Hand-over after the visit to a home-office retailer in North America.

They want a convertible L-shaped writing desk with storage shelves and a raised monitor stand, for people working in small flats. The same kit must build with the short arm on the left or the right, and with the stand over either arm. They plan 30,000 a year.

**Size**
- It stands in a corner of 1,700 x 950 mm, everything included.
- Both tops are 762 mm high, to match the tables they already sell. They must stay within 1 mm of each other at the join, also when someone leans there with 200 N.
- Writing area is at least 1,100 x 450 mm, with 630 mm of knee height.
- The stand takes a screen foot of 700 x 160 mm, raises it 170 mm at most, and leaves 100 mm for a keyboard beneath.
- Binders 320 mm tall stand at the bottom of the storage. A second shelf above them changes height.

**Loads**
- Main top 30 kg, side top 15 kg, stand 6 kg, each storage shelf 10 kg, headphones 0.5 kg.
- A 200 N push along or across the tops must bend nothing for good.

**Use**
- Dry rooms, with floors up to 8 mm out of level.
- Three earthed appliances plug in at the desk, from a 125 V NEMA 5-15 wall outlet. A work light must not use up one of those three places.

**Delivery**
- The desk weighs 28 kg at most. No item in the carton is larger than 1,400 x 600 mm.
- The buyer builds it alone with simple hand tools.

**Cost and maker**
- The aim is US$60 ex works.
- The maker is a metal-furniture shop that also cuts board. Its welders need walls of 1 mm or more, and every extra stock section costs a change of saws and jigs.

---

**1. What the loads ask**

The hardest case is all 30 kg (294 N) standing on the front edge of the main top. The others are a 200 N push at top height, a lean at the join, and 6 kg at the edge of the monitor shelf. The program's `carries` list goes above the brief, with 353 N on the main top for instance; the sums here use the brief's loads.

**2. A bolted steel frame under thin boards**

- *Board sides instead of a frame.* The four boards weigh about 13 kg in 15 mm MDF. Three full-height side panels, one 500 and two 800 mm deep, add about 18 kg. That passes 28 kg before any fitting.
- *One welded frame.* It doesn't fit a 1,400 x 600 mm carton, and it can't be rebuilt left or right.
- *Chosen.* Three flat welded frames are joined by bolted rails. One frame carries the left end, and two make a narrow shelf tower whose top is the short arm. The largest item is the main top, 1,230 x 500 mm with its dowels.

**3. One tube for the whole frame**

All legs, bars and rails are 20 x 20 x 1.2 mm S235 tube. The front rail spans 1,190 mm, and its worst bolt holes lie 300 mm from an end. With 294 N there, the moment is 294 x 300 x 890 / 1,190 = 66 N m. The drilled section modulus is 337 mm³, so the stress is 196 MPa against a yield of 235.

A 1.0 mm wall gives about 228 MPa, which leaves almost nothing. A 16 mm tube with a 1.2 mm wall gives about 380 MPa and yields.

**4. Rails that pull up against the frames**

A nut plate is welded 2.5 mm inside every rail end but one (see section 5). An M6 x 30 bolt crosses the 20 mm frame tube and fills the plate's 7 mm thread, so tightening clamps the rail's end to the frame. At 5 N m the pull is 5 / (0.2 x 0.006) = 4.2 kN. The tubes have no sleeves, so 5 N m is the limit.

Most holes are 8 mm, to let welded frames line up. Those that the top rails hang in are 6.6 mm, which limits how far the main top can settle.

**5. The crowded rear corner**

The rear top rail meets the tower where a corner bolt already crosses the leg. An axial bolt would hit it, and a lower rail wouldn't support the top. A 2 mm tab on the rail's end therefore takes its bolt 27 mm lower. The front rail avoids the corner by ending on the tower's inner top rail.

**6. Stiffness lengthwise and across**

Two 10 x 1 mm round tubes brace the rear. Each runs 308 mm along and 612 mm up, so its bolts are 685 mm apart. If the braces take the whole 200 N push, each carries 100 x 685 / 308 = 222 N. The round tube buckles at about 1.3 kN; its flattened ends lower that.

Across the desk, the end frame has welded corners and a crossbar. With 100 N on each leg and no help from the crossbar, 100 N x 727 mm gives 143 MPa at the corner. The tower's corners are only bolted in this direction, and their hold is still to be worked out.

**7. A stand that reaches round the edge**

Feet on the main top would use writing space and could slide. Instead, two C-shaped brackets reach round the rear edge. Each is held from below by two M6 x 50 bolts, 120 mm apart. With 60 N at the shelf's front edge, the forward bolts together pull 60 x 152.5 / 120 = 76 N.

A rail between the upper arms stiffens the 775 x 185 mm shelf.

**8. One kit, four layouts**

The front rail's holes are symmetrical, and the tower's top rails have holes for the front rail in both positions. The brackets stand 640 mm apart, which fits either top. Their forward bolts fall on the side top's centreline, so one pair of threaded inserts serves from either side. The boards hold 24 inserts, spares included.

Three 8 x 40 mm steel dowels, glued 120 mm apart into the main top's end, slide into the side top. Both long edges of the side top have holes for them, and the unused ones face the wall. Without dowels the main top's end is free for 455 mm between its rails, and a 200 N lean opens a step of about 2.5 mm. With them both tops sink together, and three small errors are left, all estimated:

- An edge sags with the square of its free length, so between two dowels it sags 2.5 x (120 / 455)² = 0.2 mm.
- A dowel presses about 0.25 mm into the boards for each 100 N on it.
- Play and drilling give 0.3 mm at most.

A lean between two dowels makes 0.2 + 0.25 + 0.3 = 0.75 mm. Right over one dowel it makes 0.5 + 0.3 = 0.8 mm.

**9. The tower's shelves**

The bottom board is as long as the tower's rails, so its end screws clamp it between the legs.

The upper shelf is 3 mm wire on two 13 mm tubes, with four heights at 68 mm pitch. Its lip is 34 mm high, half a pitch. With the plain side one hole up, the shelf slopes toward its lip on the same bolt spacing.

**10. Making it**

- **Boards:** saw melamine-faced MDF, band the edges with 1 mm ABS, then rout and drill it, as the dowel and end-screw holes pass through the band. This suits dry rooms, and the cost aim better than solid wood. Blind insert holes leave 3.5 mm of board.
- **Square tube:** saw, drill in jigs, MIG weld and powder coat. Corner holes are made after welding, so the two mitred halves agree.
- **Nut plates and shelf nuts:** cold head in C10C, weld in, then tap.
- **Tab:** stamp from 2 mm strip and weld on.
- **Wire shelf:** cut and bend S355 wire, then resistance weld it to its tubes, whose 1 mm walls just meet the welders' need.
- **Braces and hook:** bend where needed, flatten and pierce the ends. The flats lie against the tube they bolt to.
- **Light clips:** mould in PP, with 1 degree of draft.
- **Bought:** fasteners, dowels, inserts, feet, caps, edge band, a socket unit with three NEMA 5-15R outlets and two USB ports, and a 5 V, 3 W LED strip that plugs into USB.

**11. Building it**

1. The factory welds and coats the steelwork, then fits the feet, caps and inserts, and glues the dowels into the main top.
2. The buyer fixes the light under the monitor shelf, then bolts on the brackets and their rail.
3. Join the tower frames by the low rail with its bolts slack. Fit the bottom board, wire shelf and top rails, then tighten.
4. Fit the crossbar to the end frame, and join this to the tower with the three long rails.
5. Add the braces and hook, then the side top. Slide the main top's dowels into it, and bolt the main top down.
6. Drop in the socket unit, hook the stand round the edge and bolt it.
7. Plug in the light and level the feet.

**12. Check against the brief**

The model that follows doesn't yet have the stronger rails asked for below; they hold up its release.

| Target | Verdict |
|---|---|
| Short arm left or right, stand over either arm | Met: the holes and inserts serve all four layouts (section 8) |
| Corner 1,700 x 950 mm | Met: about 1,521 x 837 mm, with hook and the light's dimmer; up to 1,558 mm wide with the stand over the short arm, and 883 mm deep with the hook on the tower |
| Tops 762 mm high | Met with the feet screwed home |
| Join within 1 mm | Not shown unloaded: play in the bolt holes takes up to 0.6 mm, and the tolerances of drilling and board thickness must be added. To be tested under a 200 N lean: 0.8 mm at worst, estimated in section 8 |
| Writing area | Met with the stand over the short arm: 1,210 x 500 mm. Over the main top it leaves 335 mm of depth open in front; the retailer must say whether the space beneath counts, or the top must grow to 600 mm, the carton's limit, with the stand 15 mm further back, which takes about 1.5 kg of the weight left for the stronger rails |
| Knee height 630 mm | Met: 703 mm under the bracket bolts |
| Screen foot, raise, keyboard | Met: 775 x 185 mm shelf, 152 mm raise, 113 mm clear under the bolt heads |
| Binders, movable shelf | Met at the upper three of four heights (363 mm at the second); the lowest leaves 295 mm |
| Main top 30 kg | Met for strength: 196 MPa at the worst hole |
| Side top 15 kg | Met: 157 MPa in the inner rail, with all 15 kg and the main top's 30 kg where the front rail joins it (441 x 465 x 290 / 755 = 78.8 N m) |
| Stand, storage and headphone loads | To be tested |
| 200 N push | To be tested; the estimates are in section 6 |
| Floor 8 mm out | Met: 10 mm of travel, with 5 mm of thread left |
| Three appliances and a light | Met: three outlets, and the light on USB |
| 28 kg | 25 kg as modelled; to be weighed again with the stronger rails, which may add 3 kg at most |
| Carton items | Met: 1,230 x 500 mm |
| Built alone with simple hand tools | Tools met: hex key, spanner and screwdriver. Building it alone is to be tested |
| US$60 | Not costed; quotes for 30,000 a year are needed before release. Faced board, one square tube for all but the stronger rails, and bought electrics serve it |

**Weak spots**

- The main top sags about 5 mm with 30 kg at its middle, an estimate to be tested.
- Nobody may sit on the desk: the front rail, taken alone, yields at 294 x 235 / 196 = about 350 N on the edge. People will sit there all the same, so this rail and the tower's top rails need a wider section that holds an adult, to be worked out and tested together with their bolts. It must stay 20 mm deep, because the stand's arms pass right under the tower's outer rail, and it costs a second stock section and some weight.
- The bottom board's end screws sit close to its corners and must be tightened lightly. If trial boards split, it needs thinner screws.
- A sideways knock of about 70 N bends the hook, so it needs thicker wire.

design.py (build123d, millimetres) builds the pieces and their assembly, and ends with product, the parts list, where each made piece names the folder of its shop programs. Its other words: bodies: what moves as one, the first standing still; joins: how the copies of a body hold; joints: a tree, each at 0 in the pose drawn; stops: copies that meet at the end of a range; cables: drawn only; order: each copy with the way it comes from, and how far; show: about six seconds of the product at work; comes_out: pulls right out; slack: loose by nature, but captive; in_place: wound, tied or threaded where it sits; carries: the load of its use; yearly: how many are made in a year; spec: the ratings, loads, sizes and flows of such a product. Part 1 of 2:

FILE: design.py
"""Convertible L-shaped desk: tower on the right, monitor stand over the main top.

The origin is on the floor under the frame's rear left corner; a depth is measured forward from there.
"""
from collections import namedtuple
from math import hypot, pi, sqrt

from build123d import *


BOARD, OVERHANG = 15, 2.5
BAND, EDGE = 1, 0.5  # the ABS band, which a board's size includes, and its trimmed edges
MAIN_W, MAIN_D = 1210, 500
SIDE_W, SIDE_D = 265, 800
MONITOR_W, MONITOR_D = 775, 185
TOP_Z, MONITOR_Z, BOTTOM_Z = 762, 914, 85
INSERT_D, INSERT_L, INSERT_HOLE, INSERT_DEPTH = 10, 10, 8, 11.5
EDGE_PILOT, EDGE_DEPTH = 5, 33  # for the 7 x 50 screws
DOWEL_D, DOWEL_L, DOWEL_HOLE, DOWEL_DEPTH, DOWEL_PITCH = 8, 40, 8.2, 20, 120  # glued in the main top, sliding in the side top

# Frame
TUBE, HOLE = 20, 8
WALL, TUBE_R, ROUND_WALL = 1.2, 2, 1  # under a 16 mm head or flange the square tube bears 5 N m on a bolt
WELD_PLAY = 0.3  # of a nut in a tube's bore
HALF, BORE = TUBE / 2, TUBE - 2 * WALL
M6, M6_CLEAR, BOLT_L, LONG_BOLT_L, HEAD_D = 6, 6.6, 30, 50, 16
FRAME_Z = TOP_Z - BOARD
END_D, TOWER_W, TOWER_D = (size - 2 * OVERHANG for size in (MAIN_D, SIDE_W, SIDE_D))
RAIL_Z, TAB_Z, CROSSBAR_Z, LOW_RAIL_Z = FRAME_Z - HALF, 710, 145, 125
SCREW_Z, LOW_BAR_Z = BOTTOM_Z - BOARD / 2, BOTTOM_Z - BOARD - HALF
TOWER_X = (MAIN_W + HALF, MAIN_W + TOWER_W - HALF)
TOWER_DEPTHS, END_DEPTHS = (HALF, TOWER_D - HALF), (HALF, END_D - HALF)
MAIN_MID, RAIL_MID, TOWER_MID = MAIN_W / 2 - OVERHANG, (TUBE + MAIN_W) / 2, MAIN_W + TOWER_W / 2
TOWER_L = TOWER_D - 2 * TUBE
END_BOLT_DEPTHS, LAST_BOLT_X = (100, END_D - 100), 1165
PLATE_W, PLATE_T, COLLAR_D, COLLAR_R, NUT_L = BORE - WELD_PLAY, 3, 11, 0.5, 7  # nut plate in a rail's end
PLATE_SINK = 2.5  # room for its fillet weld inside the tube
TAB_T, TAB_DROP = 2, RAIL_Z - TAB_Z

# Monitor stand
STAND_MID, POST_PITCH = 590, 640
POST_X = (STAND_MID - POST_PITCH / 2, STAND_MID + POST_PITCH / 2)
ARM_L, ARM_BACK = 180, -OVERHANG - TUBE
ARM_DEPTH, MONITOR_MID = ARM_BACK + ARM_L, ARM_BACK + MONITOR_D / 2
STAND_RAIL_DEPTH = ARM_DEPTH - TUBE
UPPER_ARM_Z, LOWER_ARM_Z = MONITOR_Z - BOARD - HALF, RAIL_Z - TUBE
SPACER_DEPTH, SPACER_L = TOWER_W / 2, 30
SIDE_BOLT_DEPTHS = ((TOWER_D - POST_PITCH) / 2, (TOWER_D + POST_PITCH) / 2)

# Wire shelf: the lip stands half a pitch high, so the shelf also fits sloping
SHELF_Z, LEVEL_PITCH = 455, 68
LIP = LEVEL_PITCH / 2
LEVELS = [SHELF_Z + n * LEVEL_PITCH for n in (-1, 0, 1, 2)]
SHELF_D, SHELF_SPAN = 13, TOWER_W - TUBE
SHELF_NUT_D, NUT_LEAD = SHELF_D - 2 * ROUND_WALL - WELD_PLAY, 1
RIM_D, RIM_T = HEAD_D, 2  # the nut's flange stops on the tube's end and bears on the leg near its corners
WIRE, WIRE_R, CROSS_PITCH, LONG_PITCH, LONG_WIRE_L = 3, 18, 53, 50, 752
CROSSING = WIRE - 0.04
WIRE_OFF = SHELF_D / 2 + WIRE
WIRE_CHAMFER = 0.5  # on the free ends
CROSS_RUN, CROSS_RISE = SHELF_SPAN - SHELF_D / 2, LIP - SHELF_D / 2
CROSS_Y = [n * CROSS_PITCH for n in range(-6, 7)] + [side * y for y in (357, 372) for side in (-1, 1)]

# Braces and hook
TAPER = 1.2  # diameters from a flattened end to the round stock
BRACE_D, BRACE_TOP, BRACE_FOOT, BRACE_END, BRACE_FLAT = 10, 50, 358, 7, 37
BRACE_RUN, BRACE_RISE = BRACE_FOOT - BRACE_TOP, RAIL_Z - LOW_RAIL_Z
BRACE_L, BRACE_T = hypot(BRACE_RUN, BRACE_RISE), 2 * ROUND_WALL
VENT_D, VENT_Z = 2.5, -280  # drains the brace in coating, on its rear side
HOOK_D, HOOK_DEPTH, HOOK_W, HOOK_END, HOOK_FLAT = 6, 427.5, 35, 9, 20
HOOK_DROP, HOOK_R, HOOK_TIP, HOOK_TIP_R = 106, 22, 22, 9
HOOK_T, HOOK_DEPTHS = 0.4 * HOOK_D, (HOOK_DEPTH - HOOK_W / 2, HOOK_DEPTH + HOOK_W / 2)
TOWER_HOOK_X = ((TOWER_W - HOOK_W) / 2, (TOWER_W + HOOK_W) / 2)  # the hook's second place, on a tower frame

# Feet and plugs
FOOT_TOP, FOOT_SOLE, FOOT_H, FOOT_RIM, FOOT_RIBS, FOOT_RIB, FOOT_TRAVEL = 20, 15, 8, 1.2, 24, 0.7, 10
FLANGE = 3
CAP_L, LEG_INSERT_L, SHANK_W, SHANK_WALL, DRAFT = 11.5, 25, 14.5, 1.5, 1
FIN_FREE, FIN_T, FIN_PITCH = 18.6, 0.6, 3.5  # as sold: 0.5 to 1.5 over the bores of welded tube, 18.1 to 17.1
FIN_W = BORE + 0.08  # the fins fold back in the bore, and are drawn at that width
NUT_Z, STUD_Z, STUD_L = FLANGE, 6, 20
NUT_AF, NUT_H, STUD_HEAD, WASHER_D, WASHER_T = 10, 5.2, 4, 18, 1.6
LEG_Z = FOOT_H + FLANGE

# Socket unit and light
SOCKET_DEPTH, FACE_W, FACE_D, FACE_T, SOCKET_SCREW_X = 130, 186, 53, 4, 84
OPENING_W, OPENING_D, OPENING_R, CASE_H, SOCKET_PILOT = 144, 42, 5, 45, 2.8
OUTLET_X, OUTLET_PITCH, USB_X, USB_PITCH = 18, 32, -56, 9
PORT_W, PORT_T = 12.5, 5.12  # USB-A receptacle
USB_W, USB_T, USB_L, USB_GRIP = 12, 4.5, 9, 24  # the light's USB-A plug, in a port on the face
STRIP_L, STRIP_W, STRIP_T, LEDS = 570, 10, 3, 18
CLIP_PITCH, CLIP_W, CLIP_T, CLIP_SCREW_Y, CLIP_PILOT, CLIP_DEPTH = 277, 8, 1.5, 12, 2.5, 10
CLIP_HOLE, SADDLE_ANGLE = 3.8, 80
RECESS_L, RECESS_W, RECESS_DEPTH = 26, 13, 1
DIMMER_L, DIMMER_T, DIMMER_Z, LEAD_D = 44, 8, 820, 2.5  # it hangs on its lead, behind the right post
MAINS_PLUG_AT, MAINS_PLUG_L, MAINS_PLUG_H, RELIEF_L = (1400, -160), 36, 20, 8
CORD_D = 8.5  # three cores of 16 AWG

# A tube runs along x. Its holes go through both walls, along y (side) or z (upright); a mitre leaves +z long.
# Close holes are M6_CLEAR: the hook's, and those that the top rails hang in, so that the two tops stay level within 0.6
Tube = namedtuple("Tube", "start end side upright mitres close", defaults=((), (), (False, False), ()))
TOP_BOLT_X = (*POST_X, LAST_BOLT_X)
END_BAR_HOLES, TOWER_BAR_HOLES = (*END_DEPTHS, *HOOK_DEPTHS), (HALF, TOWER_W - HALF, *TOWER_HOOK_X)
FRONT_RAIL_DEPTHS = (END_DEPTHS[1], TOWER_D - END_DEPTHS[1])
END_FRONT_LEG = Tube(LEG_Z, FRAME_Z, [RAIL_Z], [CROSSBAR_Z], (False, True), [RAIL_Z])
END_REAR_LEG = END_FRONT_LEG._replace(side=[LOW_RAIL_Z, RAIL_Z])
END_TOP_BAR = Tube(0, END_D, END_BAR_HOLES, END_BOLT_DEPTHS, (True, True), END_BAR_HOLES)
CROSSBAR = Tube(TUBE, END_D - TUBE)
TOWER_INNER_LEG = Tube(LEG_Z, FRAME_Z, [SCREW_Z, *LEVELS, RAIL_Z], [LOW_RAIL_Z, TAB_Z], (False, True), [TAB_Z, RAIL_Z])
TOWER_OUTER_LEG = Tube(LEG_Z, FRAME_Z, [SCREW_Z, *[z + LIP for z in LEVELS], RAIL_Z], [], (False, True), [RAIL_Z])
TOWER_TOP_BAR = Tube(0, TOWER_W, TOWER_BAR_HOLES, [TOWER_W / 2], (True, True), TOWER_BAR_HOLES)
TOWER_LOW_BAR = Tube(TUBE, TOWER_W - TUBE, [TOWER_W / 2])
TOWER_TOP_RAIL = Tube(TUBE, TOWER_D - TUBE, FRONT_RAIL_DEPTHS, SIDE_BOLT_DEPTHS, close=FRONT_RAIL_DEPTHS)
TOWER_LOW_RAIL = Tube(TUBE, TOWER_D - TUBE, [], [TOWER_D / 2])
REAR_TOP_RAIL = Tube(TUBE, MAIN_W - TAB_T, [RAIL_MID - BRACE_TOP, RAIL_MID + BRACE_TOP], TOP_BOLT_X)
FRONT_TOP_RAIL = Tube(TUBE, MAIN_W, [], [*TOP_BOLT_X, *[2 * RAIL_MID - x for x in TOP_BOLT_X]])  # fits either way round
REAR_LOW_RAIL = Tube(TUBE, MAIN_W, [RAIL_MID - BRACE_FOOT, RAIL_MID + BRACE_FOOT])
STAND_RAIL = Tube(HALF, POST_PITCH - HALF, [], [POST_PITCH / 2])
STAND_POST = Tube(LOWER_ARM_Z - HALF, UPPER_ARM_Z + HALF, mitres=(True, True))
UPPER_ARM = Tube(ARM_BACK, ARM_DEPTH - FLANGE, [STAND_RAIL_DEPTH], [MONITOR_MID], (True, False))
LOWER_ARM = Tube(ARM_BACK, ARM_DEPTH - FLANGE, [], [HALF, SPACER_DEPTH], (True, False))
SPACER = Tube(-SPACER_L / 2, SPACER_L / 2, [], [0])
SHELF_TUBE = Tube(TUBE + RIM_T, TOWER_D - TUBE - RIM_T)

# A board's origin is the middle of its underside. Spare inserts serve the other three layouts
Board = namedtuple("Board", "width depth inserts")
MAIN_BOLTS = [(x, -END_DEPTHS[1]) for x in TOP_BOLT_X] + [(LAST_BOLT_X, -HALF)] + [(HALF, -d) for d in END_BOLT_DEPTHS]
STAND_BOLTS = [(x, -d) for x in POST_X for d in LOWER_ARM.upright]
MAIN_INSERTS = MAIN_BOLTS + STAND_BOLTS + [(x, SPACER_DEPTH - END_D) for x in POST_X]
SIDE_BOLTS = [(x * SHELF_SPAN / 2, y * POST_PITCH / 2) for x in (-1, 1) for y in (-1, 1)] + [(0, y * (TOWER_D / 2 - HALF)) for y in (-1, 1)]
MAIN_TOP = Board(MAIN_W, MAIN_D, [(x - MAIN_MID, y + END_D / 2) for x, y in MAIN_INSERTS])
SIDE_TOP = Board(SIDE_W, SIDE_D, SIDE_BOLTS + [(0, y * POST_PITCH / 2) for y in (-1, 1)])
MONITOR_BOARD = Board(MONITOR_W, MONITOR_D, [(-POST_PITCH / 2, 0), (POST_PITCH / 2, 0), (0, MONITOR_MID - STAND_RAIL_DEPTH)])
BOTTOM_BOARD = Board(TOWER_W, TOWER_L, [(0, 0)])
OPENING_Y = TOWER_D / 2 - SOCKET_DEPTH
SOCKET_PILOTS = [(x * SOCKET_SCREW_X, OPENING_Y) for x in (-1, 1)]
EDGE_HOLES = [Plane((x * SHELF_SPAN / 2, y * (TOWER_L / 2 - BAND), BOARD / 2), z_dir=(0, y, 0)) for x in (-1, 1) for y in (-1, 1)]
# The dowels lie evenly about the main top's middle, so they still meet the side top when the main top is turned round
MAIN_DOWEL_HOLES = [Plane((MAIN_W / 2 - BAND, n * DOWEL_PITCH, BOARD / 2), z_dir=(1, 0, 0)) for n in (-1, 0, 1)]
SIDE_DOWEL_HOLES = [Plane((x * (SIDE_W / 2 - BAND), (TOWER_D - END_D) / 2 + n * DOWEL_PITCH, BOARD / 2), z_dir=(x, 0, 0))
                    for x in (-1, 1) for n in (-1, 0, 1)]
CLIPS = [(n * CLIP_PITCH, 0) for n in (-1, 0, 1)]
CLIP_PILOTS = [(x, y * CLIP_SCREW_Y) for x, _ in CLIPS for y in (-1, 1)]

UP, DOWN = (Align.CENTER, Align.CENTER, Align.MIN), (Align.CENTER, Align.CENTER, Align.MAX)


def hole_d(tube, x):
    return M6_CLEAR if x in tube.close else HOLE


def square_tube(tube):
    first, last = (TUBE * mitre for mitre in tube.mitres)
    with BuildPart() as piece:
        with BuildSketch(Plane.YZ.offset(tube.start)):
            RectangleRounded(TUBE, TUBE, TUBE_R)
            RectangleRounded(BORE, BORE, TUBE_R - WALL, mode=Mode.SUBTRACT)
        extrude(amount=tube.end - tube.start)
        if any(tube.mitres):
            with BuildSketch(Plane.XZ):
                Polygon((tube.start + first, -HALF), (tube.end - last, -HALF), (tube.end, HALF), (tube.start, HALF), align=None)
            extrude(amount=TUBE, both=True, mode=Mode.INTERSECT)
        for plane, stations in (Plane.XZ, tube.side), (Plane.XY, tube.upright):
            for x in stations:
                with Locations(plane * Pos(x, 0)):
                    Hole(hole_d(tube, x) / 2)
    return piece.part


def panel(board):
    with BuildPart() as piece:
        Box(board.width - 2 * BAND, board.depth - 2 * BAND, BOARD, align=UP)
        with Locations(board.inserts):
            Cylinder(INSERT_HOLE / 2, INSERT_DEPTH, align=UP, mode=Mode.SUBTRACT)
    return piece.part


def make_end_front_leg():
    return square_tube(END_FRONT_LEG)


def make_end_rear_leg():
    return square_tube(END_REAR_LEG)


def make_end_top_bar():
    return square_tube(END_TOP_BAR)


def make_crossbar():
    return square_tube(CROSSBAR)


def make_tower_inner_leg():
    return square_tube(TOWER_INNER_LEG)


def make_tower_outer_leg():
    return square_tube(TOWER_OUTER_LEG)


def make_tower_top_bar():
    return square_tube(TOWER_TOP_BAR)


def make_tower_low_bar():
    return square_tube(TOWER_LOW_BAR)


def make_tower_top_rail():
    return square_tube(TOWER_TOP_RAIL)


def make_tower_low_rail():
    return square_tube(TOWER_LOW_RAIL)


def make_rear_top_rail():
    return square_tube(REAR_TOP_RAIL)


def make_front_top_rail():
    return square_tube(FRONT_TOP_RAIL)


def make_rear_low_rail():
    return square_tube(REAR_LOW_RAIL)


def make_stand_rail():
    return square_tube(STAND_RAIL)


def make_stand_post():
    return square_tube(STAND_POST)


def make_upper_arm():
    return square_tube(UPPER_ARM)


def make_lower_arm():
    return square_tube(LOWER_ARM)


def make_spacer():
    return square_tube(SPACER)


def make_main_top():
    with BuildPart() as piece:
        add(panel(MAIN_TOP))
        with Locations(MAIN_DOWEL_HOLES):
            Hole(DOWEL_D / 2, DOWEL_DEPTH)
    return piece.part


def make_side_top():
    with BuildPart() as piece:
        add(panel(SIDE_TOP))
        with BuildSketch():
            with Locations((0, OPENING_Y)):
                RectangleRounded(OPENING_W, OPENING_D, OPENING_R)
            with Locations(SOCKET_PILOTS):
                Circle(SOCKET_PILOT / 2)
        extrude(amount=BOARD, mode=Mode.SUBTRACT)
        with Locations(SIDE_DOWEL_HOLES):
            Hole(DOWEL_HOLE / 2, DOWEL_DEPTH)
    return piece.part


def make_monitor_board():
    with BuildPart() as piece:
        add(panel(MONITOR_BOARD))
        with BuildSketch():
            with Locations(CLIPS):
                SlotOverall(RECESS_L, RECESS_W)
        extrude(amount=RECESS_DEPTH, mode=Mode.SUBTRACT)
        with Locations(CLIP_PILOTS):
            Cylinder(CLIP_PILOT / 2, CLIP_DEPTH, align=UP, mode=Mode.SUBTRACT)
    return piece.part


def make_bottom_board():
    with BuildPart() as piece:
        add(panel(BOTTOM_BOARD))
        with Locations(EDGE_HOLES):
            Hole(EDGE_PILOT / 2, EDGE_DEPTH)
            with Locations((0, 0, -EDGE_DEPTH)):
                Cone(0, EDGE_PILOT / 2, 0.3 * EDGE_PILOT, align=DOWN, mode=Mode.SUBTRACT)
    return piece.part


def make_nut_plate():
    """A square flange that closes a rail's end; its collar, tapped M6, points into the tube."""
    with BuildPart() as piece:
        with BuildSketch():
            RectangleRounded(PLATE_W, PLATE_W, TUBE_R)
        extrude(amount=PLATE_T)
        Cylinder(COLLAR_D / 2, NUT_L, align=UP)
        fillet([edge for edge in piece.edges().filter_by(GeomType.CIRCLE).group_by(Axis.Z)[1] if edge.is_closed], COLLAR_R)
        Hole(M6 / 2)
    return piece.part


def make_rail_tab():
    """Hangs from the rear rail's end, so that its bolt passes under the tower's corner bolt; it fits either way up."""
    with BuildPart() as piece:
        with BuildSketch():
            RectangleRounded(TUBE, TAB_DROP + TUBE, TUBE_R)
        extrude(amount=TAB_T)
        with GridLocations(0, TAB_DROP, 1, 2):
            Hole(M6_CLEAR / 2)
    return piece.part


def make_shelf_tube():
    with BuildPart() as piece:
        with BuildSketch(Plane.YZ.offset(SHELF_TUBE.start)):
            Circle(SHELF_D / 2)
            Circle(SHELF_D / 2 - ROUND_WALL, mode=Mode.SUBTRACT)
        extrude(amount=SHELF_TUBE.end - SHELF_TUBE.start)
    return piece.part


def make_shelf_nut():
    with BuildPart() as piece:
        Cylinder(SHELF_NUT_D / 2, NUT_L, align=DOWN)
        chamfer(piece.edges().sort_by(Axis.Z)[0], NUT_LEAD)
        Cylinder(RIM_D / 2, RIM_T, align=DOWN)
        Hole(M6 / 2)
    return piece.part


def make_long_wire():
    with BuildPart() as piece:
        Cylinder(WIRE / 2, LONG_WIRE_L, rotation=(90, 0, 0))
        chamfer(piece.edges().filter_by(GeomType.CIRCLE), WIRE_CHAMFER)
    return piece.part


def make_cross_wire():
    with BuildPart() as piece:
        with BuildLine(Plane.XZ):
            FilletPolyline((0, 0), (CROSS_RUN, 0), (CROSS_RUN, CROSS_RISE), radius=WIRE_R)
        with BuildSketch(Plane.YZ):
            Circle(WIRE / 2)
        sweep()
    return piece.part


def flat_end(d, thick, wide, length, hole_at):
    """A pressed and pierced end that starts at z = 0 and is thin along x."""
    with BuildPart() as piece:
        with BuildSketch(Plane.XY.offset(length)) as flat:
            SlotOverall(wide, thick, rotation=90)
        with BuildSketch(Plane.XY.offset(length + TAPER * d)):
            Circle(d / 2)
        loft()
        extrude(flat.sketch, amount=-length)
        with Locations(Plane.YZ * Pos(0, hole_at)):
            Hole(M6_CLEAR / 2)
    return piece.part


def make_brace():
    neck, wide = BRACE_L / 2 + BRACE_END - BRACE_FLAT - TAPER * BRACE_D, pi * (BRACE_D - ROUND_WALL) / 2 + ROUND_WALL
    with BuildPart() as piece:
        with BuildSketch():
            Circle(BRACE_D / 2)
            Circle(BRACE_D / 2 - ROUND_WALL, mode=Mode.SUBTRACT)
        extrude(amount=neck)
        with Locations(Pos(0, 0, BRACE_L / 2 + BRACE_END) * Rot(180, 0, 0)):
            add(flat_end(BRACE_D, BRACE_T, wide, BRACE_FLAT, BRACE_END))
        with BuildSketch(Plane.XY.offset(neck)):
            Circle(BRACE_D / 2 - ROUND_WALL)
        with BuildSketch(Plane.XY.offset(neck + TAPER * BRACE_D)):
            SlotOverall(wide - BRACE_T, 0.1, rotation=90)
        loft(mode=Mode.SUBTRACT)
        mirror(about=Plane.XY)
        with Locations(Plane.YZ * Pos(0, VENT_Z)):
            Cylinder(VENT_D / 2, BRACE_D, align=UP, mode=Mode.SUBTRACT)
    return piece.part

def make_hook():
    """One wire bent into a double J; the origin lies between its eyes."""
    neck, y = HOOK_END - HOOK_FLAT - TAPER * HOOK_D, HOOK_W / 2
    tip_x, tip_z = -2 * HOOK_R, HOOK_TIP - HOOK_DROP
    with BuildPart() as piece:
        with BuildLine():
            Line((0, y, neck), (0, y, -HOOK_DROP))
            ThreePointArc((0, y, -HOOK_DROP), (-HOOK_R, y, -HOOK_DROP - HOOK_R), (tip_x, y, -HOOK_DROP))
            FilletPolyline((tip_x, y, -HOOK_DROP), (tip_x, y, tip_z), (tip_x, 0, tip_z), radius=HOOK_TIP_R)
        with BuildSketch(Plane((0, y, neck))):
            Circle(HOOK_D / 2)
        sweep()
        with Locations(Pos(0, y, HOOK_END) * Rot(180, 0, 0)):
            add(flat_end(HOOK_D, HOOK_T, 1.96 * HOOK_D, HOOK_FLAT, HOOK_END))
        mirror(about=Plane.XZ)
    return piece.part


def saddle_room():
    return Trapezoid(STRIP_W + 1.2, STRIP_T, SADDLE_ANGLE, align=(Align.CENTER, Align.MIN), mode=Mode.PRIVATE)


def make_strip_clip():
    """A saddle over the strip, with a screw in each foot."""
    length = 2 * CLIP_SCREW_Y + CLIP_W
    with BuildPart() as piece:
        with BuildSketch(Plane.YZ):
            add(saddle_room())
            offset(amount=CLIP_T)
            Rectangle(length, CLIP_T, align=(Align.CENTER, Align.MIN))
            add(saddle_room(), mode=Mode.SUBTRACT)
        extrude(amount=CLIP_W / 2, both=True)
        with BuildSketch():
            RectangleRounded(CLIP_W, length, 2)
        extrude(amount=STRIP_T + CLIP_T, taper=DRAFT, mode=Mode.INTERSECT)
        with GridLocations(0, 2 * CLIP_SCREW_Y, 1, 2):
            Hole(CLIP_HOLE / 2)
    return piece.part


# Bought parts

def band(board, holes=(), d=HOLE):
    """Edge band, glued round a board and trimmed flush with its faces."""
    with BuildPart() as piece:
        with BuildSketch():
            RectangleRounded(board.width, board.depth, BAND)
        extrude(amount=BOARD)
        chamfer(piece.edges().filter_by(Plane.XY), EDGE)
        Box(board.width - 2 * BAND, board.depth - 2 * BAND, BOARD, align=UP, mode=Mode.SUBTRACT)
        for plane in holes:
            with Locations(plane):
                Cylinder(d / 2, BAND, align=UP, mode=Mode.SUBTRACT)
    return piece.part


def make_main_band():
    return band(MAIN_TOP, MAIN_DOWEL_HOLES, DOWEL_D)


def make_side_band():
    return band(SIDE_TOP, SIDE_DOWEL_HOLES, DOWEL_HOLE)


def make_monitor_band():
    return band(MONITOR_BOARD)


def make_bottom_band():
    return band(BOTTOM_BOARD, EDGE_HOLES)

def finned(length, floor):
    """A flange that covers a tube's end, and a hollow shank with thin fins all round."""
    with BuildPart() as piece:
        with BuildSketch(Plane.XY.offset(FLANGE)):
            RectangleRounded(TUBE, TUBE, TUBE_R)
        extrude(amount=-FLANGE, taper=DRAFT)
        with BuildSketch(Plane.XY.offset(FLANGE)):
            RectangleRounded(SHANK_W, SHANK_W, TUBE_R)
        extrude(amount=length)
        with BuildSketch(*[Plane.XY.offset(FLANGE + n * FIN_PITCH) for n in range(1, int(length / FIN_PITCH) + 1)]):
            RectangleRounded(FIN_W, FIN_W, TUBE_R)
        extrude(amount=-FIN_T)
        with Locations((0, 0, floor)):
            Box(SHANK_W - 2 * SHANK_WALL, SHANK_W - 2 * SHANK_WALL, length, align=UP, mode=Mode.SUBTRACT)
    return piece.part


def make_arm_cap():
    return finned(CAP_L, FLANGE)


def make_leg_insert():
    """Its floor is moulded round an M6 nut."""
    with BuildPart() as piece:
        add(finned(LEG_INSERT_L, NUT_Z + NUT_H + FLANGE))
        with Locations((0, 0, NUT_Z)):
            add(hexagon(NUT_H), mode=Mode.SUBTRACT)
        Hole(M6_CLEAR / 2)
    return piece.part


def make_foot():
    """A ribbed cone, moulded round the head of its stud."""
    with BuildPart() as piece:
        for z, d in (0, FOOT_SOLE), (FOOT_H - FOOT_RIM, FOOT_TOP - 0.2):
            with BuildSketch(Plane.XY.offset(z)):
                Polygon(*[Vector(d / 2 * (1 - n % 2 * 2 * FOOT_RIB / FOOT_TOP), 0).rotate(Axis.Z, n * 180 / FOOT_RIBS)
                          for n in range(2 * FOOT_RIBS)], align=None)
        loft(ruled=True)
        with BuildSketch(Plane.XY.offset(FOOT_H)):
            Circle(FOOT_TOP / 2)
        extrude(amount=-FOOT_RIM, taper=DRAFT)
        with Locations(Pos(0, 0, STUD_Z) * Rot(180, 0, 0)):
            add(make_foot_stud(), mode=Mode.SUBTRACT)
    return piece.part


def hexagon(height):
    """The hexagon of an M6 nut or bolt head, on z = 0."""
    with BuildPart() as piece:
        Cylinder(NUT_AF / sqrt(3), height, align=UP)
        chamfer(piece.edges().filter_by(GeomType.CIRCLE), 0.6)
        with BuildSketch():
            RegularPolygon(NUT_AF / 2, 6, major_radius=False)
        extrude(amount=height, mode=Mode.INTERSECT)
    return piece.part


def flanged_screw(d, length, point):
    with BuildPart() as piece:
        with BuildSketch(Plane.XZ):
            with BuildLine():
                Polyline((3, 3.4), (0, 3.4), (0, -length), (d / 2 - point, -length), (d / 2, point - length), (d / 2, 0), (HEAD_D / 2, 0), (HEAD_D / 2, 1.2), (5.2, 1.2))
                RadiusArc((5.2, 1.2), (3, 3.4), -4)
            make_face()
        revolve(axis=Axis.Z)
        with BuildSketch(Plane.XY.offset(3.4)):
            RegularPolygon(2, 6, major_radius=False)
        extrude(amount=-2.6, mode=Mode.SUBTRACT)
    return piece.part


def make_bolt():
    return flanged_screw(M6, BOLT_L, 0.6)


def make_long_bolt():
    return flanged_screw(M6, LONG_BOLT_L, 0.6)


def make_board_screw():
    return flanged_screw(7, LONG_BOLT_L, 1.5)


def cross_screw(d, length, head):
    """A pointed screw under a head given by its outline, from the shank to the top."""
    top = head[-1][1]
    with BuildPart() as piece:
        with BuildSketch(Plane.XZ):
            Polygon((0, top), (0, -length), (0.3, -length), (d / 2, d - length), *head, align=None)
        revolve(axis=Axis.Z)
        with BuildSketch(Plane.XY.offset(top)):
            Rectangle(d, 0.9)
            Rectangle(0.9, d)
        extrude(amount=-1.5, mode=Mode.SUBTRACT)
    return piece.part


def make_socket_screw():
    return cross_screw(4, 14, [(2, -2), (4, 0)])


def make_clip_screw():
    return cross_screw(3.5, 10, [(1.75, 0), (3.3, 0), (3.3, 1.6), (2.2, 2.9)])


def make_foot_nut():
    with BuildPart() as piece:
        add(hexagon(NUT_H))
        Hole(M6 / 2)
    return piece.part


def make_foot_stud():
    with BuildPart() as piece:
        add(hexagon(STUD_HEAD))
        Cylinder(M6 / 2, STUD_L, align=DOWN)
    return piece.part


def make_cap_nut():
    with BuildPart() as piece:
        Cylinder(4.75, 12, align=UP)
        fillet(piece.edges().sort_by(Axis.Z)[-1], 4.5)
        add(hexagon(4.8))
        Cylinder(M6 / 2, 7.2, align=UP, mode=Mode.SUBTRACT)
    return piece.part


def make_washer():
    with BuildPart() as piece:
        Cylinder(WASHER_D / 2, WASHER_T, align=UP)
        Hole(3.2)
    return piece.part


def make_board_insert():
    with BuildPart() as piece:
        Cylinder(INSERT_D / 2, INSERT_L, align=UP)
        Hole(M6 / 2)
    return piece.part


def make_dowel():
    with BuildPart() as piece:
        Cylinder(DOWEL_D / 2, DOWEL_L)
        chamfer(piece.edges().filter_by(GeomType.CIRCLE), 1)
    return piece.part


def make_socket_unit():
    """Three NEMA 5-15R outlets and two USB-A ports on the face."""
    with BuildPart() as piece:
        with BuildSketch():
            RectangleRounded(FACE_W, FACE_D, 2)
        extrude(amount=FACE_T)
        chamfer(piece.edges().group_by(Axis.Z)[-1], 1)
        with BuildSketch():
            RectangleRounded(OPENING_W - 1, OPENING_D - 1, OPENING_R)
        extrude(amount=-CASE_H)
        face = Plane.XY.offset(FACE_T)
        outlets = [(OUTLET_X + n * OUTLET_PITCH, 0) for n in (-1, 0, 1)]
        with BuildSketch(face):  # seams round the outlets and the ports
            for spots, w, d in (outlets, 29, 30), ([(USB_X, 0)], 20, 22):
                with Locations(spots):
                    RectangleRounded(w, d, 3)
                    RectangleRounded(w - 2, d - 2, 2, mode=Mode.SUBTRACT)
        extrude(amount=-1, mode=Mode.SUBTRACT)
        with BuildSketch(face):
            with Locations(outlets):
                for x, length in (-6.35, 8.5), (6.35, 7):
                    with Locations((x, 4.5)):
                        Rectangle(2.2, length)
                with Locations((0, -7.4)):
                    Circle(2.7)
        extrude(amount=-22, mode=Mode.SUBTRACT)
        with Locations(face * Pos(USB_X, 0)):
            with GridLocations(0, USB_PITCH, 1, 2):
                Box(PORT_W, PORT_T, USB_L + 0.5, align=DOWN, mode=Mode.SUBTRACT)
        with Locations((-USB_X, 0, -CASE_H)):  # the cord's strain relief
            Cone(5, 6.5, RELIEF_L, align=DOWN)
        with Locations(face * Pos(-SOCKET_SCREW_X, 0), face * Pos(SOCKET_SCREW_X, 0)):
            CounterSinkHole(2.2, 4, counter_sink_angle=90)
    return piece.part


def make_led_strip():
    with BuildPart() as piece:
        Box(STRIP_L, STRIP_W, STRIP_T, align=UP)
        with Locations((0, 0, STRIP_T)):
            with GridLocations(30, 0, LEDS, 1):
                Box(5, 5, 0.5, align=UP)
    return piece.part


def make_dimmer():
    with BuildPart() as piece:
        with BuildSketch():
            RectangleRounded(14, DIMMER_L, 4)
        extrude(amount=DIMMER_T)
        with Locations((0, 0, DIMMER_T)):
            with GridLocations(0, 12, 1, 3):
                Cylinder(3.5, 0.8, align=UP)
    return piece.part


def make_usb_plug():
    with BuildPart() as piece:
        with BuildSketch():
            RectangleRounded(16, 8, 2)
        extrude(amount=USB_GRIP)
        Box(USB_W, USB_T, USB_L, align=DOWN)
    return piece.part


def make_mains_plug():
    with BuildPart() as piece:
        Box(MAINS_PLUG_L, 26, MAINS_PLUG_H, align=UP)
        fillet(piece.edges().filter_by(Axis.X), 4)
        with BuildSketch(Plane.YZ.offset(-MAINS_PLUG_L / 2)):
            with Locations((-6.35, 4.5), (6.35, 4.5)):
                Rectangle(1.5, 6.35)
            with Locations((0, 16.4)):
                Circle(2.4)
        extrude(amount=-17)
    return piece.part


# Places

X, Y, Z = Vector(1, 0, 0), Vector(0, 1, 0), Vector(0, 0, 1)
FLIP = Rot(180, 0, 0)


def place(x, depth, z, along=X, up=Z):
    return Plane((x, -depth, z), along, up).location


def seat(x, depth, z, out):
    """Where a head or nut bears, with z pointing away from the work."""
    return Plane((x, -depth, z), z_dir=out).location


def ends(tube, at):
    return [at * Pos(tube.start, 0) * Rot(0, -90, 0), at * Pos(tube.end, 0) * Rot(0, 90, 0)]


def through(seats, thickness=TUBE):
    return [at * Pos(0, 0, thickness) for at in seats]


def under(at, spots):
    return [at * Pos(spot) * FLIP for spot in spots]


RAILS = {"Crossbar-1": (CROSSBAR, place(HALF, 0, CROSSBAR_Z, -Y)),
         "Tower low rail-1": (TOWER_LOW_RAIL, place(TOWER_MID, 0, LOW_BAR_Z, -Y)),
         "Tower top rail-1": (TOWER_TOP_RAIL, place(TOWER_X[0], 0, RAIL_Z, -Y)),
         "Tower top rail-2": (TOWER_TOP_RAIL, place(TOWER_X[1], 0, RAIL_Z, -Y)),
         "Front top rail-1": (FRONT_TOP_RAIL, place(0, END_DEPTHS[1], RAIL_Z)),
         "Rear low rail-1": (REAR_LOW_RAIL, place(0, HALF, LOW_RAIL_Z)),
         "Stand rail-1": (STAND_RAIL, place(POST_X[0], STAND_RAIL_DEPTH, UPPER_ARM_Z)),
         "Rear top rail-1": (REAR_TOP_RAIL, place(0, HALF, RAIL_Z))}
SHELF_TUBES = [place(TOWER_X[0], 0, SHELF_Z, -Y), place(TOWER_X[1], 0, SHELF_Z + LIP, -Y)]
SHELF_AT = place(TOWER_X[0], TOWER_D / 2, SHELF_Z)
LONG_WIRES = [Pos(WIRE_OFF + n * LONG_PITCH, 0, CROSSING) for n in range(5)] + [Pos(SHELF_SPAN - CROSSING, 0, LIP - WIRE_OFF)]
ARMS = [place(x, 0, z, -Y, up) for z, up in ((UPPER_ARM_Z, Z), (LOWER_ARM_Z, -Z)) for x in POST_X]
BRACES = [place(RAIL_MID + side * (BRACE_TOP + BRACE_RUN / 2), -BRACE_T / 2, LOW_RAIL_Z + BRACE_RISE / 2, Y, (-side * BRACE_RUN, 0, BRACE_RISE))
          for side in (-1, 1)]
LEGS = [Pos(HALF, -d) for d in END_DEPTHS] + [Pos(x, -d) for d in TOWER_DEPTHS for x in TOWER_X]
BOARDS = {"Main top-1": (MAIN_TOP, place(MAIN_MID, END_D / 2, FRAME_Z)),
          "Side top-1": (SIDE_TOP, place(TOWER_MID, TOWER_D / 2, FRAME_Z)),
          "Monitor board-1": (MONITOR_BOARD, place(STAND_MID, MONITOR_MID, MONITOR_Z - BOARD)),
          "Bottom board-1": (BOTTOM_BOARD, place(TOWER_MID, TOWER_D / 2, BOTTOM_Z - BOARD))}
AT = {name: at for name, (_, at) in (RAILS | BOARDS).items()}
DOWELS = [AT["Main top-1"] * hole.location * Pos(0, 0, BAND) for hole in MAIN_DOWEL_HOLES]
SOCKET_AT = place(TOWER_MID, SOCKET_DEPTH, TOP_Z)
PORT_AT = SOCKET_AT * Pos(USB_X, USB_PITCH / 2, FACE_T)
DIMMER_AT = place(POST_X[1] + HALF, ARM_BACK - HALF, DIMMER_Z, Y, X)

# Fasteners, by the joint that they make
PLATES = {name: ends(*rail) for name, rail in RAILS.items()}
PLATES["Rear top rail-1"].pop()  # the tab takes this end
INSERTS = {name: [at * Pos(spot) for spot in board.inserts] for name, (board, at) in BOARDS.items()}
SHELF_NUTS = through([end for at in SHELF_TUBES for end in ends(SHELF_TUBE, at)], RIM_T)
BOLTS = {name: through(seats) for name, seats in PLATES.items()} | {
    "shelf": through(SHELF_NUTS),
    "tab": [seat(MAIN_W + TUBE, HALF, TAB_Z, X)],
    "braces": [seat(x, TUBE, z, -Y) for rail, z in ((REAR_TOP_RAIL, RAIL_Z), (REAR_LOW_RAIL, LOW_RAIL_Z)) for x in rail.side],
    "hook": [seat(-HOOK_T, d, RAIL_Z, -X) for d in HOOK_DEPTHS],
    "Main top-1": through(under(Pos(0, 0, FRAME_Z), MAIN_BOLTS)),
    "Side top-1": through(under(AT["Side top-1"], SIDE_BOLTS)),
    "Monitor board-1": through(under(AT["Monitor board-1"], MONITOR_BOARD.inserts)),
    "Bottom board-1": through(under(AT["Bottom board-1"], BOTTOM_BOARD.inserts))}
WASHERS = {name: through([at * FLIP for at in BOLTS[name]], TUBE + t) for name, t in (("tab", TAB_T), ("braces", BRACE_T), ("hook", HOOK_T))}
BOARD_SCREWS = [seat(x, d, SCREW_Z, out) for d, out in ((0, Y), (TOWER_D, -Y)) for x in TOWER_X]


def every(seats):
    return [at for joint in seats.values() for at in joint]


def copies(piece, places):
    return [at * piece for at in places]


if __name__ == "__main__":
    tower_top_rail = make_tower_top_rail()
    assembly = Compound(children=[
        place(HALF, END_DEPTHS[0], 0, Z, Y) * make_end_rear_leg(),  # End rear leg-1
        place(HALF, END_DEPTHS[1], 0, Z, -Y) * make_end_front_leg(),  # End front leg-1
        place(HALF, 0, RAIL_Z, -Y) * make_end_top_bar(),  # End top bar-1
        *copies(make_tower_inner_leg(), [place(TOWER_X[0], d, 0, Z, -X) for d in TOWER_DEPTHS]),  # Tower inner leg
        *copies(make_tower_outer_leg(), [place(TOWER_X[1], d, 0, Z, X) for d in TOWER_DEPTHS]),  # Tower outer leg
        *copies(make_tower_top_bar(), [place(MAIN_W, d, RAIL_Z) for d in TOWER_DEPTHS]),  # Tower top bar
        *copies(make_tower_low_bar(), [place(MAIN_W, d, LOW_BAR_Z) for d in TOWER_DEPTHS]),  # Tower low bar
        AT["Crossbar-1"] * make_crossbar(),  # Crossbar-1
        AT["Tower low rail-1"] * make_tower_low_rail(),  # Tower low rail-1
        AT["Tower top rail-1"] * tower_top_rail,  # Tower top rail-1
        AT["Tower top rail-2"] * tower_top_rail,  # Tower top rail-2
        AT["Front top rail-1"] * make_front_top_rail(),  # Front top rail-1
        AT["Rear low rail-1"] * make_rear_low_rail(),  # Rear low rail-1
        AT["Rear top rail-1"] * make_rear_top_rail(),  # Rear top rail-1
        AT["Stand rail-1"] * make_stand_rail(),  # Stand rail-1
        place(MAIN_W - TAB_T, HALF, TAB_Z + TAB_DROP / 2, Y, X) * make_rail_tab(),  # Rail tab-1
        *copies(make_nut_plate(), [at * FLIP for at in through(every(PLATES), -PLATE_SINK)]),  # Nut plate
        *copies(make_stand_post(), [place(x, ARM_BACK + HALF, 0, Z, Y) for x in POST_X]),  # Stand post
        *copies(make_upper_arm(), ARMS[:2]),  # Upper arm
        *copies(make_lower_arm(), ARMS[2:]),  # Lower arm
        *copies(make_spacer(), [place(x, SPACER_DEPTH, RAIL_Z, -Y) for x in POST_X]),  # Spacer
        *copies(make_arm_cap(), [at * Pos(ARM_DEPTH, 0) * Rot(0, -90, 0) for at in ARMS]),  # Arm cap
        *copies(make_shelf_tube(), SHELF_TUBES),  # Shelf tube
        *copies(make_shelf_nut(), SHELF_NUTS),  # Shelf nut
        *copies(make_long_wire(), [SHELF_AT * at for at in LONG_WIRES]),  # Long wire
        *copies(make_cross_wire(), [SHELF_AT * Pos(SHELF_D / 2, y) for y in CROSS_Y]),  # Cross wire
        *copies(make_brace(), BRACES),  # Brace
        place(-HOOK_T / 2, HOOK_DEPTH, RAIL_Z) * make_hook(),  # Hook-1
        *copies(make_leg_insert(), through(LEGS, FOOT_H)),  # Leg insert
        *copies(make_foot_nut(), through(LEGS, FOOT_H + NUT_Z)),  # Foot nut
        *copies(make_foot(), LEGS),  # Foot
        *copies(make_foot_stud(), [at * FLIP for at in through(LEGS, STUD_Z)]),  # Foot stud
        AT["Main top-1"] * make_main_top(),  # Main top-1
        AT["Side top-1"] * make_side_top(),  # Side top-1

        AT["Monitor board-1"] * make_monitor_board(),  # Monitor board-1
        AT["Bottom board-1"] * make_bottom_board(),  # Bottom board-1
        AT["Main top-1"] * make_main_band(),  # Main band-1
        AT["Side top-1"] * make_side_band(),  # Side band-1
        AT["Monitor board-1"] * make_monitor_band(),  # Monitor band-1
        AT["Bottom board-1"] * make_bottom_band(),  # Bottom band-1
        *copies(make_board_insert(), every(INSERTS)),  # Board insert
        *copies(make_dowel(), DOWELS),  # Dowel
        *copies(make_bolt(), every(BOLTS)),  # Bolt
        *copies(make_long_bolt(), through(under(Pos(0, 0, FRAME_Z), STAND_BOLTS), 2 * TUBE)),  # Long bolt
        *copies(make_washer(), every(WASHERS)),  # Washer
        *copies(make_cap_nut(), through(every(WASHERS), WASHER_T)),  # Cap nut
        *copies(make_board_screw(), BOARD_SCREWS),  # Board screw
        SOCKET_AT * make_socket_unit(),  # Socket unit-1
        *copies(make_socket_screw(), [SOCKET_AT * Pos(x, 0, FACE_T) for x, _ in SOCKET_PILOTS]),  # Socket screw
        Pos(MAINS_PLUG_AT) * make_mains_plug(),  # Mains plug-1
        AT["Monitor board-1"] * FLIP * make_led_strip(),  # LED strip-1
        *copies(make_strip_clip(), under(AT["Monitor board-1"], CLIPS)),  # Strip clip
        *copies(make_clip_screw(), through(under(AT["Monitor board-1"], CLIP_PILOTS), CLIP_T)),  # Clip screw
        DIMMER_AT * Pos(0, 0, -DIMMER_T / 2) * make_dimmer(),  # Dimmer-1
        PORT_AT * make_usb_plug(),  # USB plug-1
    ])


def made(material, finish, *pieces, **more):
    return {name: {"folder": name.lower().replace(" ", "_"), "material": material, "finish": finish, **more} for name in pieces}


def thread(d, pitch, start, end, male=True):
    return {"male": male, "d": d, "pitch": pitch, "from": [0, 0, start], "to": [0, 0, end]}


def bought(name, finish, material, grams, *threads):
    return {"bought": name, "finish": finish, "material": material, "grams": grams, "threads": threads}


def edge_band(length):
    return bought(f"ABS edge band 1 mm with hot-melt back, {length:g} mm off the roll", "white plastic", "ABS", round(length / 64)) | {"flexible": True}


def names(piece, count, first=1):
    return [f"{piece}-{n}" for n in range(first, first + count)]


def put(copy, way=Z, travel=40):
    return {"put": [copy] if isinstance(copy, str) else copy, "from": way, "travel": travel}


def group(name, first, *steps):
    return {"group": name, "steps": [{"put": [first]}, *steps]}


def numbered(piece, seats, joint):
    """The copies of a fastener at one joint, each with the way that it points."""
    first = 1 + sum(len(seats[name]) for name in list(seats)[:list(seats).index(joint)])
    return [(copy, at.z_axis.direction) for copy, at in zip(names(piece, len(seats[joint]), first), seats[joint])]


def bolt(*joints):
    steps = []
    for joint in joints:
        steps += [put(*each) for each in numbered("Bolt", BOLTS, joint)]
        if joint in WASHERS:
            steps += [put(*each, 15) for piece in ("Washer", "Cap nut") for each in numbered(piece, WASHERS, joint)]
    return steps


def footed(*legs):
    return [put([f"{piece}-{n}" for piece in unit], -Z) for n in legs for unit in (("Leg insert", "Foot nut"), ("Foot", "Foot stud"))]


def lead(d, *points):
    """Each point is a place and a direction, after the body's name if that is not the desk."""
    return {"d": d, "finish": "black rubber", "through": [["desk", *point][-3:] for point in points]}


LEG_NAMES = ["End rear leg-1", "End front leg-1", *[f"Tower {side} leg-{n}" for n in (1, 2) for side in ("inner", "outer")]]

ARM_NAMES = names("Upper arm", 2) + names("Lower arm", 2)
SOCKET_UNIT = "recessed desk power strip 125 V 12 A, 3 x NEMA 5-15R, USB 5 V 2 A, with overload breaker, earthed 2 m cord and plug"
LED_KIT = "self-adhesive LED light strip 5 V 3 W, with lead, in-line dimmer switch and USB-A plug"
STEEL, WHITE = "mild steel S235", "white paint"
FOOT = "levelling foot M6 x 20 with ribbed pad 20 mm"
FINS = f"for square tube 20 x 20, wall 1 to 1.5, fins {FIN_FREE} across"
LEG_INSERT = f"push-in insert with M6 steel nut, {FINS}"
BANDS = {board: f"{board.split()[0]} band" for board in BOARDS}
STRIP_Z, CORD_X, LEAD_Z = MONITOR_Z - BOARD - STRIP_T / 2, TOWER_X[1] + HALF, TOP_Z + LEAD_D
PORT, DIMMER = PORT_AT.position, DIMMER_AT.position
CORD_SLACK = [(80, 50, -X), (10, -20, -Y), (10, -490, -Y), (65, -545, X), (120, -490, Y), (120, -200, Y)]  # of its 2 m, under the tower

product = {
    "name": "Convertible L-shaped desk with shelves and monitor stand",
    "yearly": 30000,
    "pieces": {
        **made("MDF", "white plastic", "Main top", "Side top", "Monitor board", "Bottom board"),  # the sheet's melamine faces
        **made(STEEL, WHITE, "End front leg", "End rear leg", "End top bar", "Crossbar", "Tower inner leg", "Tower outer leg",
               "Tower top bar", "Tower low bar", "Tower top rail", "Tower low rail", "Rear top rail", "Front top rail", "Rear low rail",
               "Stand rail", "Stand post", "Upper arm", "Lower arm", "Spacer", "Shelf tube", "Brace", "Rail tab"),
        **made("structural steel S355", WHITE, "Long wire", "Cross wire", "Hook"),
        **made("cold-heading steel C10C", WHITE, "Nut plate", threads=[thread(M6, 1, 0, NUT_L, False)]),
        **made("cold-heading steel C10C", WHITE, "Shelf nut", threads=[thread(M6, 1, 0, -NUT_L, False)]),
        **made("PP", "white plastic", "Strip clip"),
        **{BANDS[name]: edge_band(2 * (board.width + board.depth)) for name, (board, _) in BOARDS.items()},
        "Arm cap": bought(f"push-in end cap {FINS}", "white plastic", "LDPE", 2),
        "Leg insert": bought(LEG_INSERT, "black plastic", "PP", 4),
        "Foot nut": bought(LEG_INSERT, "zinc steel", "steel", 2, thread(M6, 1, 0, NUT_H, False)),
        "Foot": bought(FOOT, "black plastic", "PP", 2),
        "Foot stud": bought(FOOT, "zinc steel", "steel", 6, thread(M6, 1, 0, -STUD_L)),
        "Bolt": bought("flanged hex-socket furniture bolt M6x30", "blackened steel", "steel", 8, thread(M6, 1, 0, -BOLT_L)),
        "Long bolt": bought("flanged hex-socket furniture bolt M6x50", "blackened steel", "steel", 12, thread(M6, 1, 0, -LONG_BOLT_L)),
        "Board screw": bought("flanged hex-socket chipboard screw 7x50", "blackened steel", "steel", 13, thread(7, -3, -TUBE / 2, -LONG_BOLT_L)),
        "Board insert": bought("screw-in insert nut for wood M6x10", "zinc", "zinc", 3, thread(INSERT_D, -2.5, 0, INSERT_L), thread(M6, 1, 0, INSERT_L, False)),
        "Cap nut": {"bought": "DIN1587 M6"},
        "Dowel": bought("steel dowel pin 8 x 40, chamfered ends", "zinc steel", "steel", 16),
        "Washer": bought("large washer M6, 6.4 x 18 x 1.6 (ISO 7093)", "zinc steel", "steel", 3),
        "Socket screw": {"bought": "WOOD 4x14"},
        "Clip screw": {"bought": "TAPPING 3.5x10"},
        "Socket unit": bought(SOCKET_UNIT, "black plastic", "PC V0", 300),
        "Mains plug": bought(SOCKET_UNIT, "black plastic", "PVC", 35),
        "LED strip": bought(LED_KIT, "clear", "silicone", 20),
        "Dimmer": bought(LED_KIT, "black plastic", "ABS", 6),
        "USB plug": bought(LED_KIT, "black plastic", "PVC", 5),
    },
    "bodies": {"desk": [], "plug": ["USB plug-1"], "dimmer": ["Dimmer-1"], **{f"foot {n}": [f"Foot-{n}", f"Foot stud-{n}"] for n in range(1, 7)}},
    "joins": [
        # MIG welds, ground flush where another piece bears; their beads are not drawn
        *[[leg, "End top bar-1", "weld"] for leg in LEG_NAMES[:2]],
        *[[leg, f"Tower {bar} bar-{leg[-1]}", "weld"] for leg in LEG_NAMES[2:] for bar in ("top", "low")],
        *[[plate, rail, "weld"] for rail in PLATES for plate, _ in numbered("Nut plate", PLATES, rail)],
        ["Rail tab-1", "Rear top rail-1", "weld"],
        *[[arm, f"Stand post-{arm[-1]}", "weld"] for arm in ARM_NAMES],
        *[[f"Spacer-{n}", f"Lower arm-{n}", "weld"] for n in (1, 2)],
        *[[nut, f"Shelf tube-{n // 2 + 1}", "weld"] for n, nut in enumerate(names("Shelf nut", 4))],
        # resistance welds, at the crossings and where the wires butt on the tubes
        *[[wire, other, "weld"] for wire in names("Cross wire", len(CROSS_Y)) for other in names("Long wire", len(LONG_WIRES)) + names("Shelf tube", 2)],
        *[[f"Leg insert-{n}", leg, "press"] for n, leg in enumerate(LEG_NAMES, 1)],
        *[[f"Arm cap-{n}", arm, "press"] for n, arm in enumerate(ARM_NAMES, 1)],
        *[[f"{band}-1", board, "glue"] for board, band in BANDS.items()],  # hot melt
        ["LED strip-1", "Monitor board-1", "glue"],  # adhesive backing
        *[[dowel, "Main top-1", "glue"] for dowel in names("Dowel", len(DOWELS))],  # polyurethane
    ],
    # A foot levels over FOOT_TRAVEL, with five turns still in its nut; the rest of its range screws it out
    "joints": [{"name": f"level {n}", "type": "screw", "on": "desk", "moves": f"foot {n}", "at": leg.position, "axis": -Z, "pitch": 1,
                "range": [0, 360 * (STUD_Z + STUD_L - FOOT_H)], "comes_out": True} for n, leg in enumerate(LEGS, 1)]
    + [{"name": "unplug", "type": "slide", "on": "desk", "moves": "plug", "at": PORT, "axis": Z, "range": [0, USB_GRIP], "comes_out": True},
       {"name": "dangle", "type": "hinge", "on": "desk", "moves": "dimmer", "at": DIMMER + Z * DIMMER_L / 2, "axis": Y, "range": [-20, 20], "slack": True}],
    "stops": [{"joint": f"level {n}", "at": 0, "between": [f"Foot-{n}", f"Leg insert-{n}"]} for n in range(1, 7)]
    + [{"joint": "unplug", "at": 0, "between": ["USB plug-1", "Socket unit-1"]}],
    "cables": [  # they run behind a post, the tops and a leg
        lead(LEAD_D, ((STAND_MID + STRIP_L / 2, -MONITOR_MID, STRIP_Z), X), ((POST_X[1] - TUBE, -TUBE, UPPER_ARM_Z), Y),
             ((POST_X[1] - HALF, DIMMER.Y, UPPER_ARM_Z - HALF), X), ("dimmer", DIMMER + Z * DIMMER_L / 2, -Z)),
        lead(LEAD_D, ("dimmer", DIMMER - Z * DIMMER_L / 2, -Z), ((DIMMER.X, DIMMER.Y, RAIL_Z), -Z), (((DIMMER.X + PORT.X) / 2, TUBE, TAB_Z - 100), X),
             ((PORT.X, HALF + OVERHANG, FRAME_Z), Z), ((PORT.X, 0, LEAD_Z + LEAD_D), -Y), ((PORT.X, PORT.Y / 2, LEAD_Z), -Y),
             ("plug", PORT + (0, TUBE, USB_GRIP + HALF), -Y), ("plug", PORT + Z * USB_GRIP, -Z)),
        lead(CORD_D, ((TOWER_MID - USB_X, -SOCKET_DEPTH, TOP_Z - CASE_H - RELIEF_L), -Z), ((TOWER_MID - USB_X + TUBE, -HALF, TAB_Z - 40), Y),
             ((CORD_X, HALF, TAB_Z - 110), -Z), ((CORD_X, HALF, LOW_BAR_Z), -Z),
             *[((TOWER_MID + x, y, CORD_D / 2), way) for x, y, way in CORD_SLACK],
             ((MAINS_PLUG_AT[0] + MAINS_PLUG_L / 2, MAINS_PLUG_AT[1], MAINS_PLUG_H / 2), -X)),
    ],
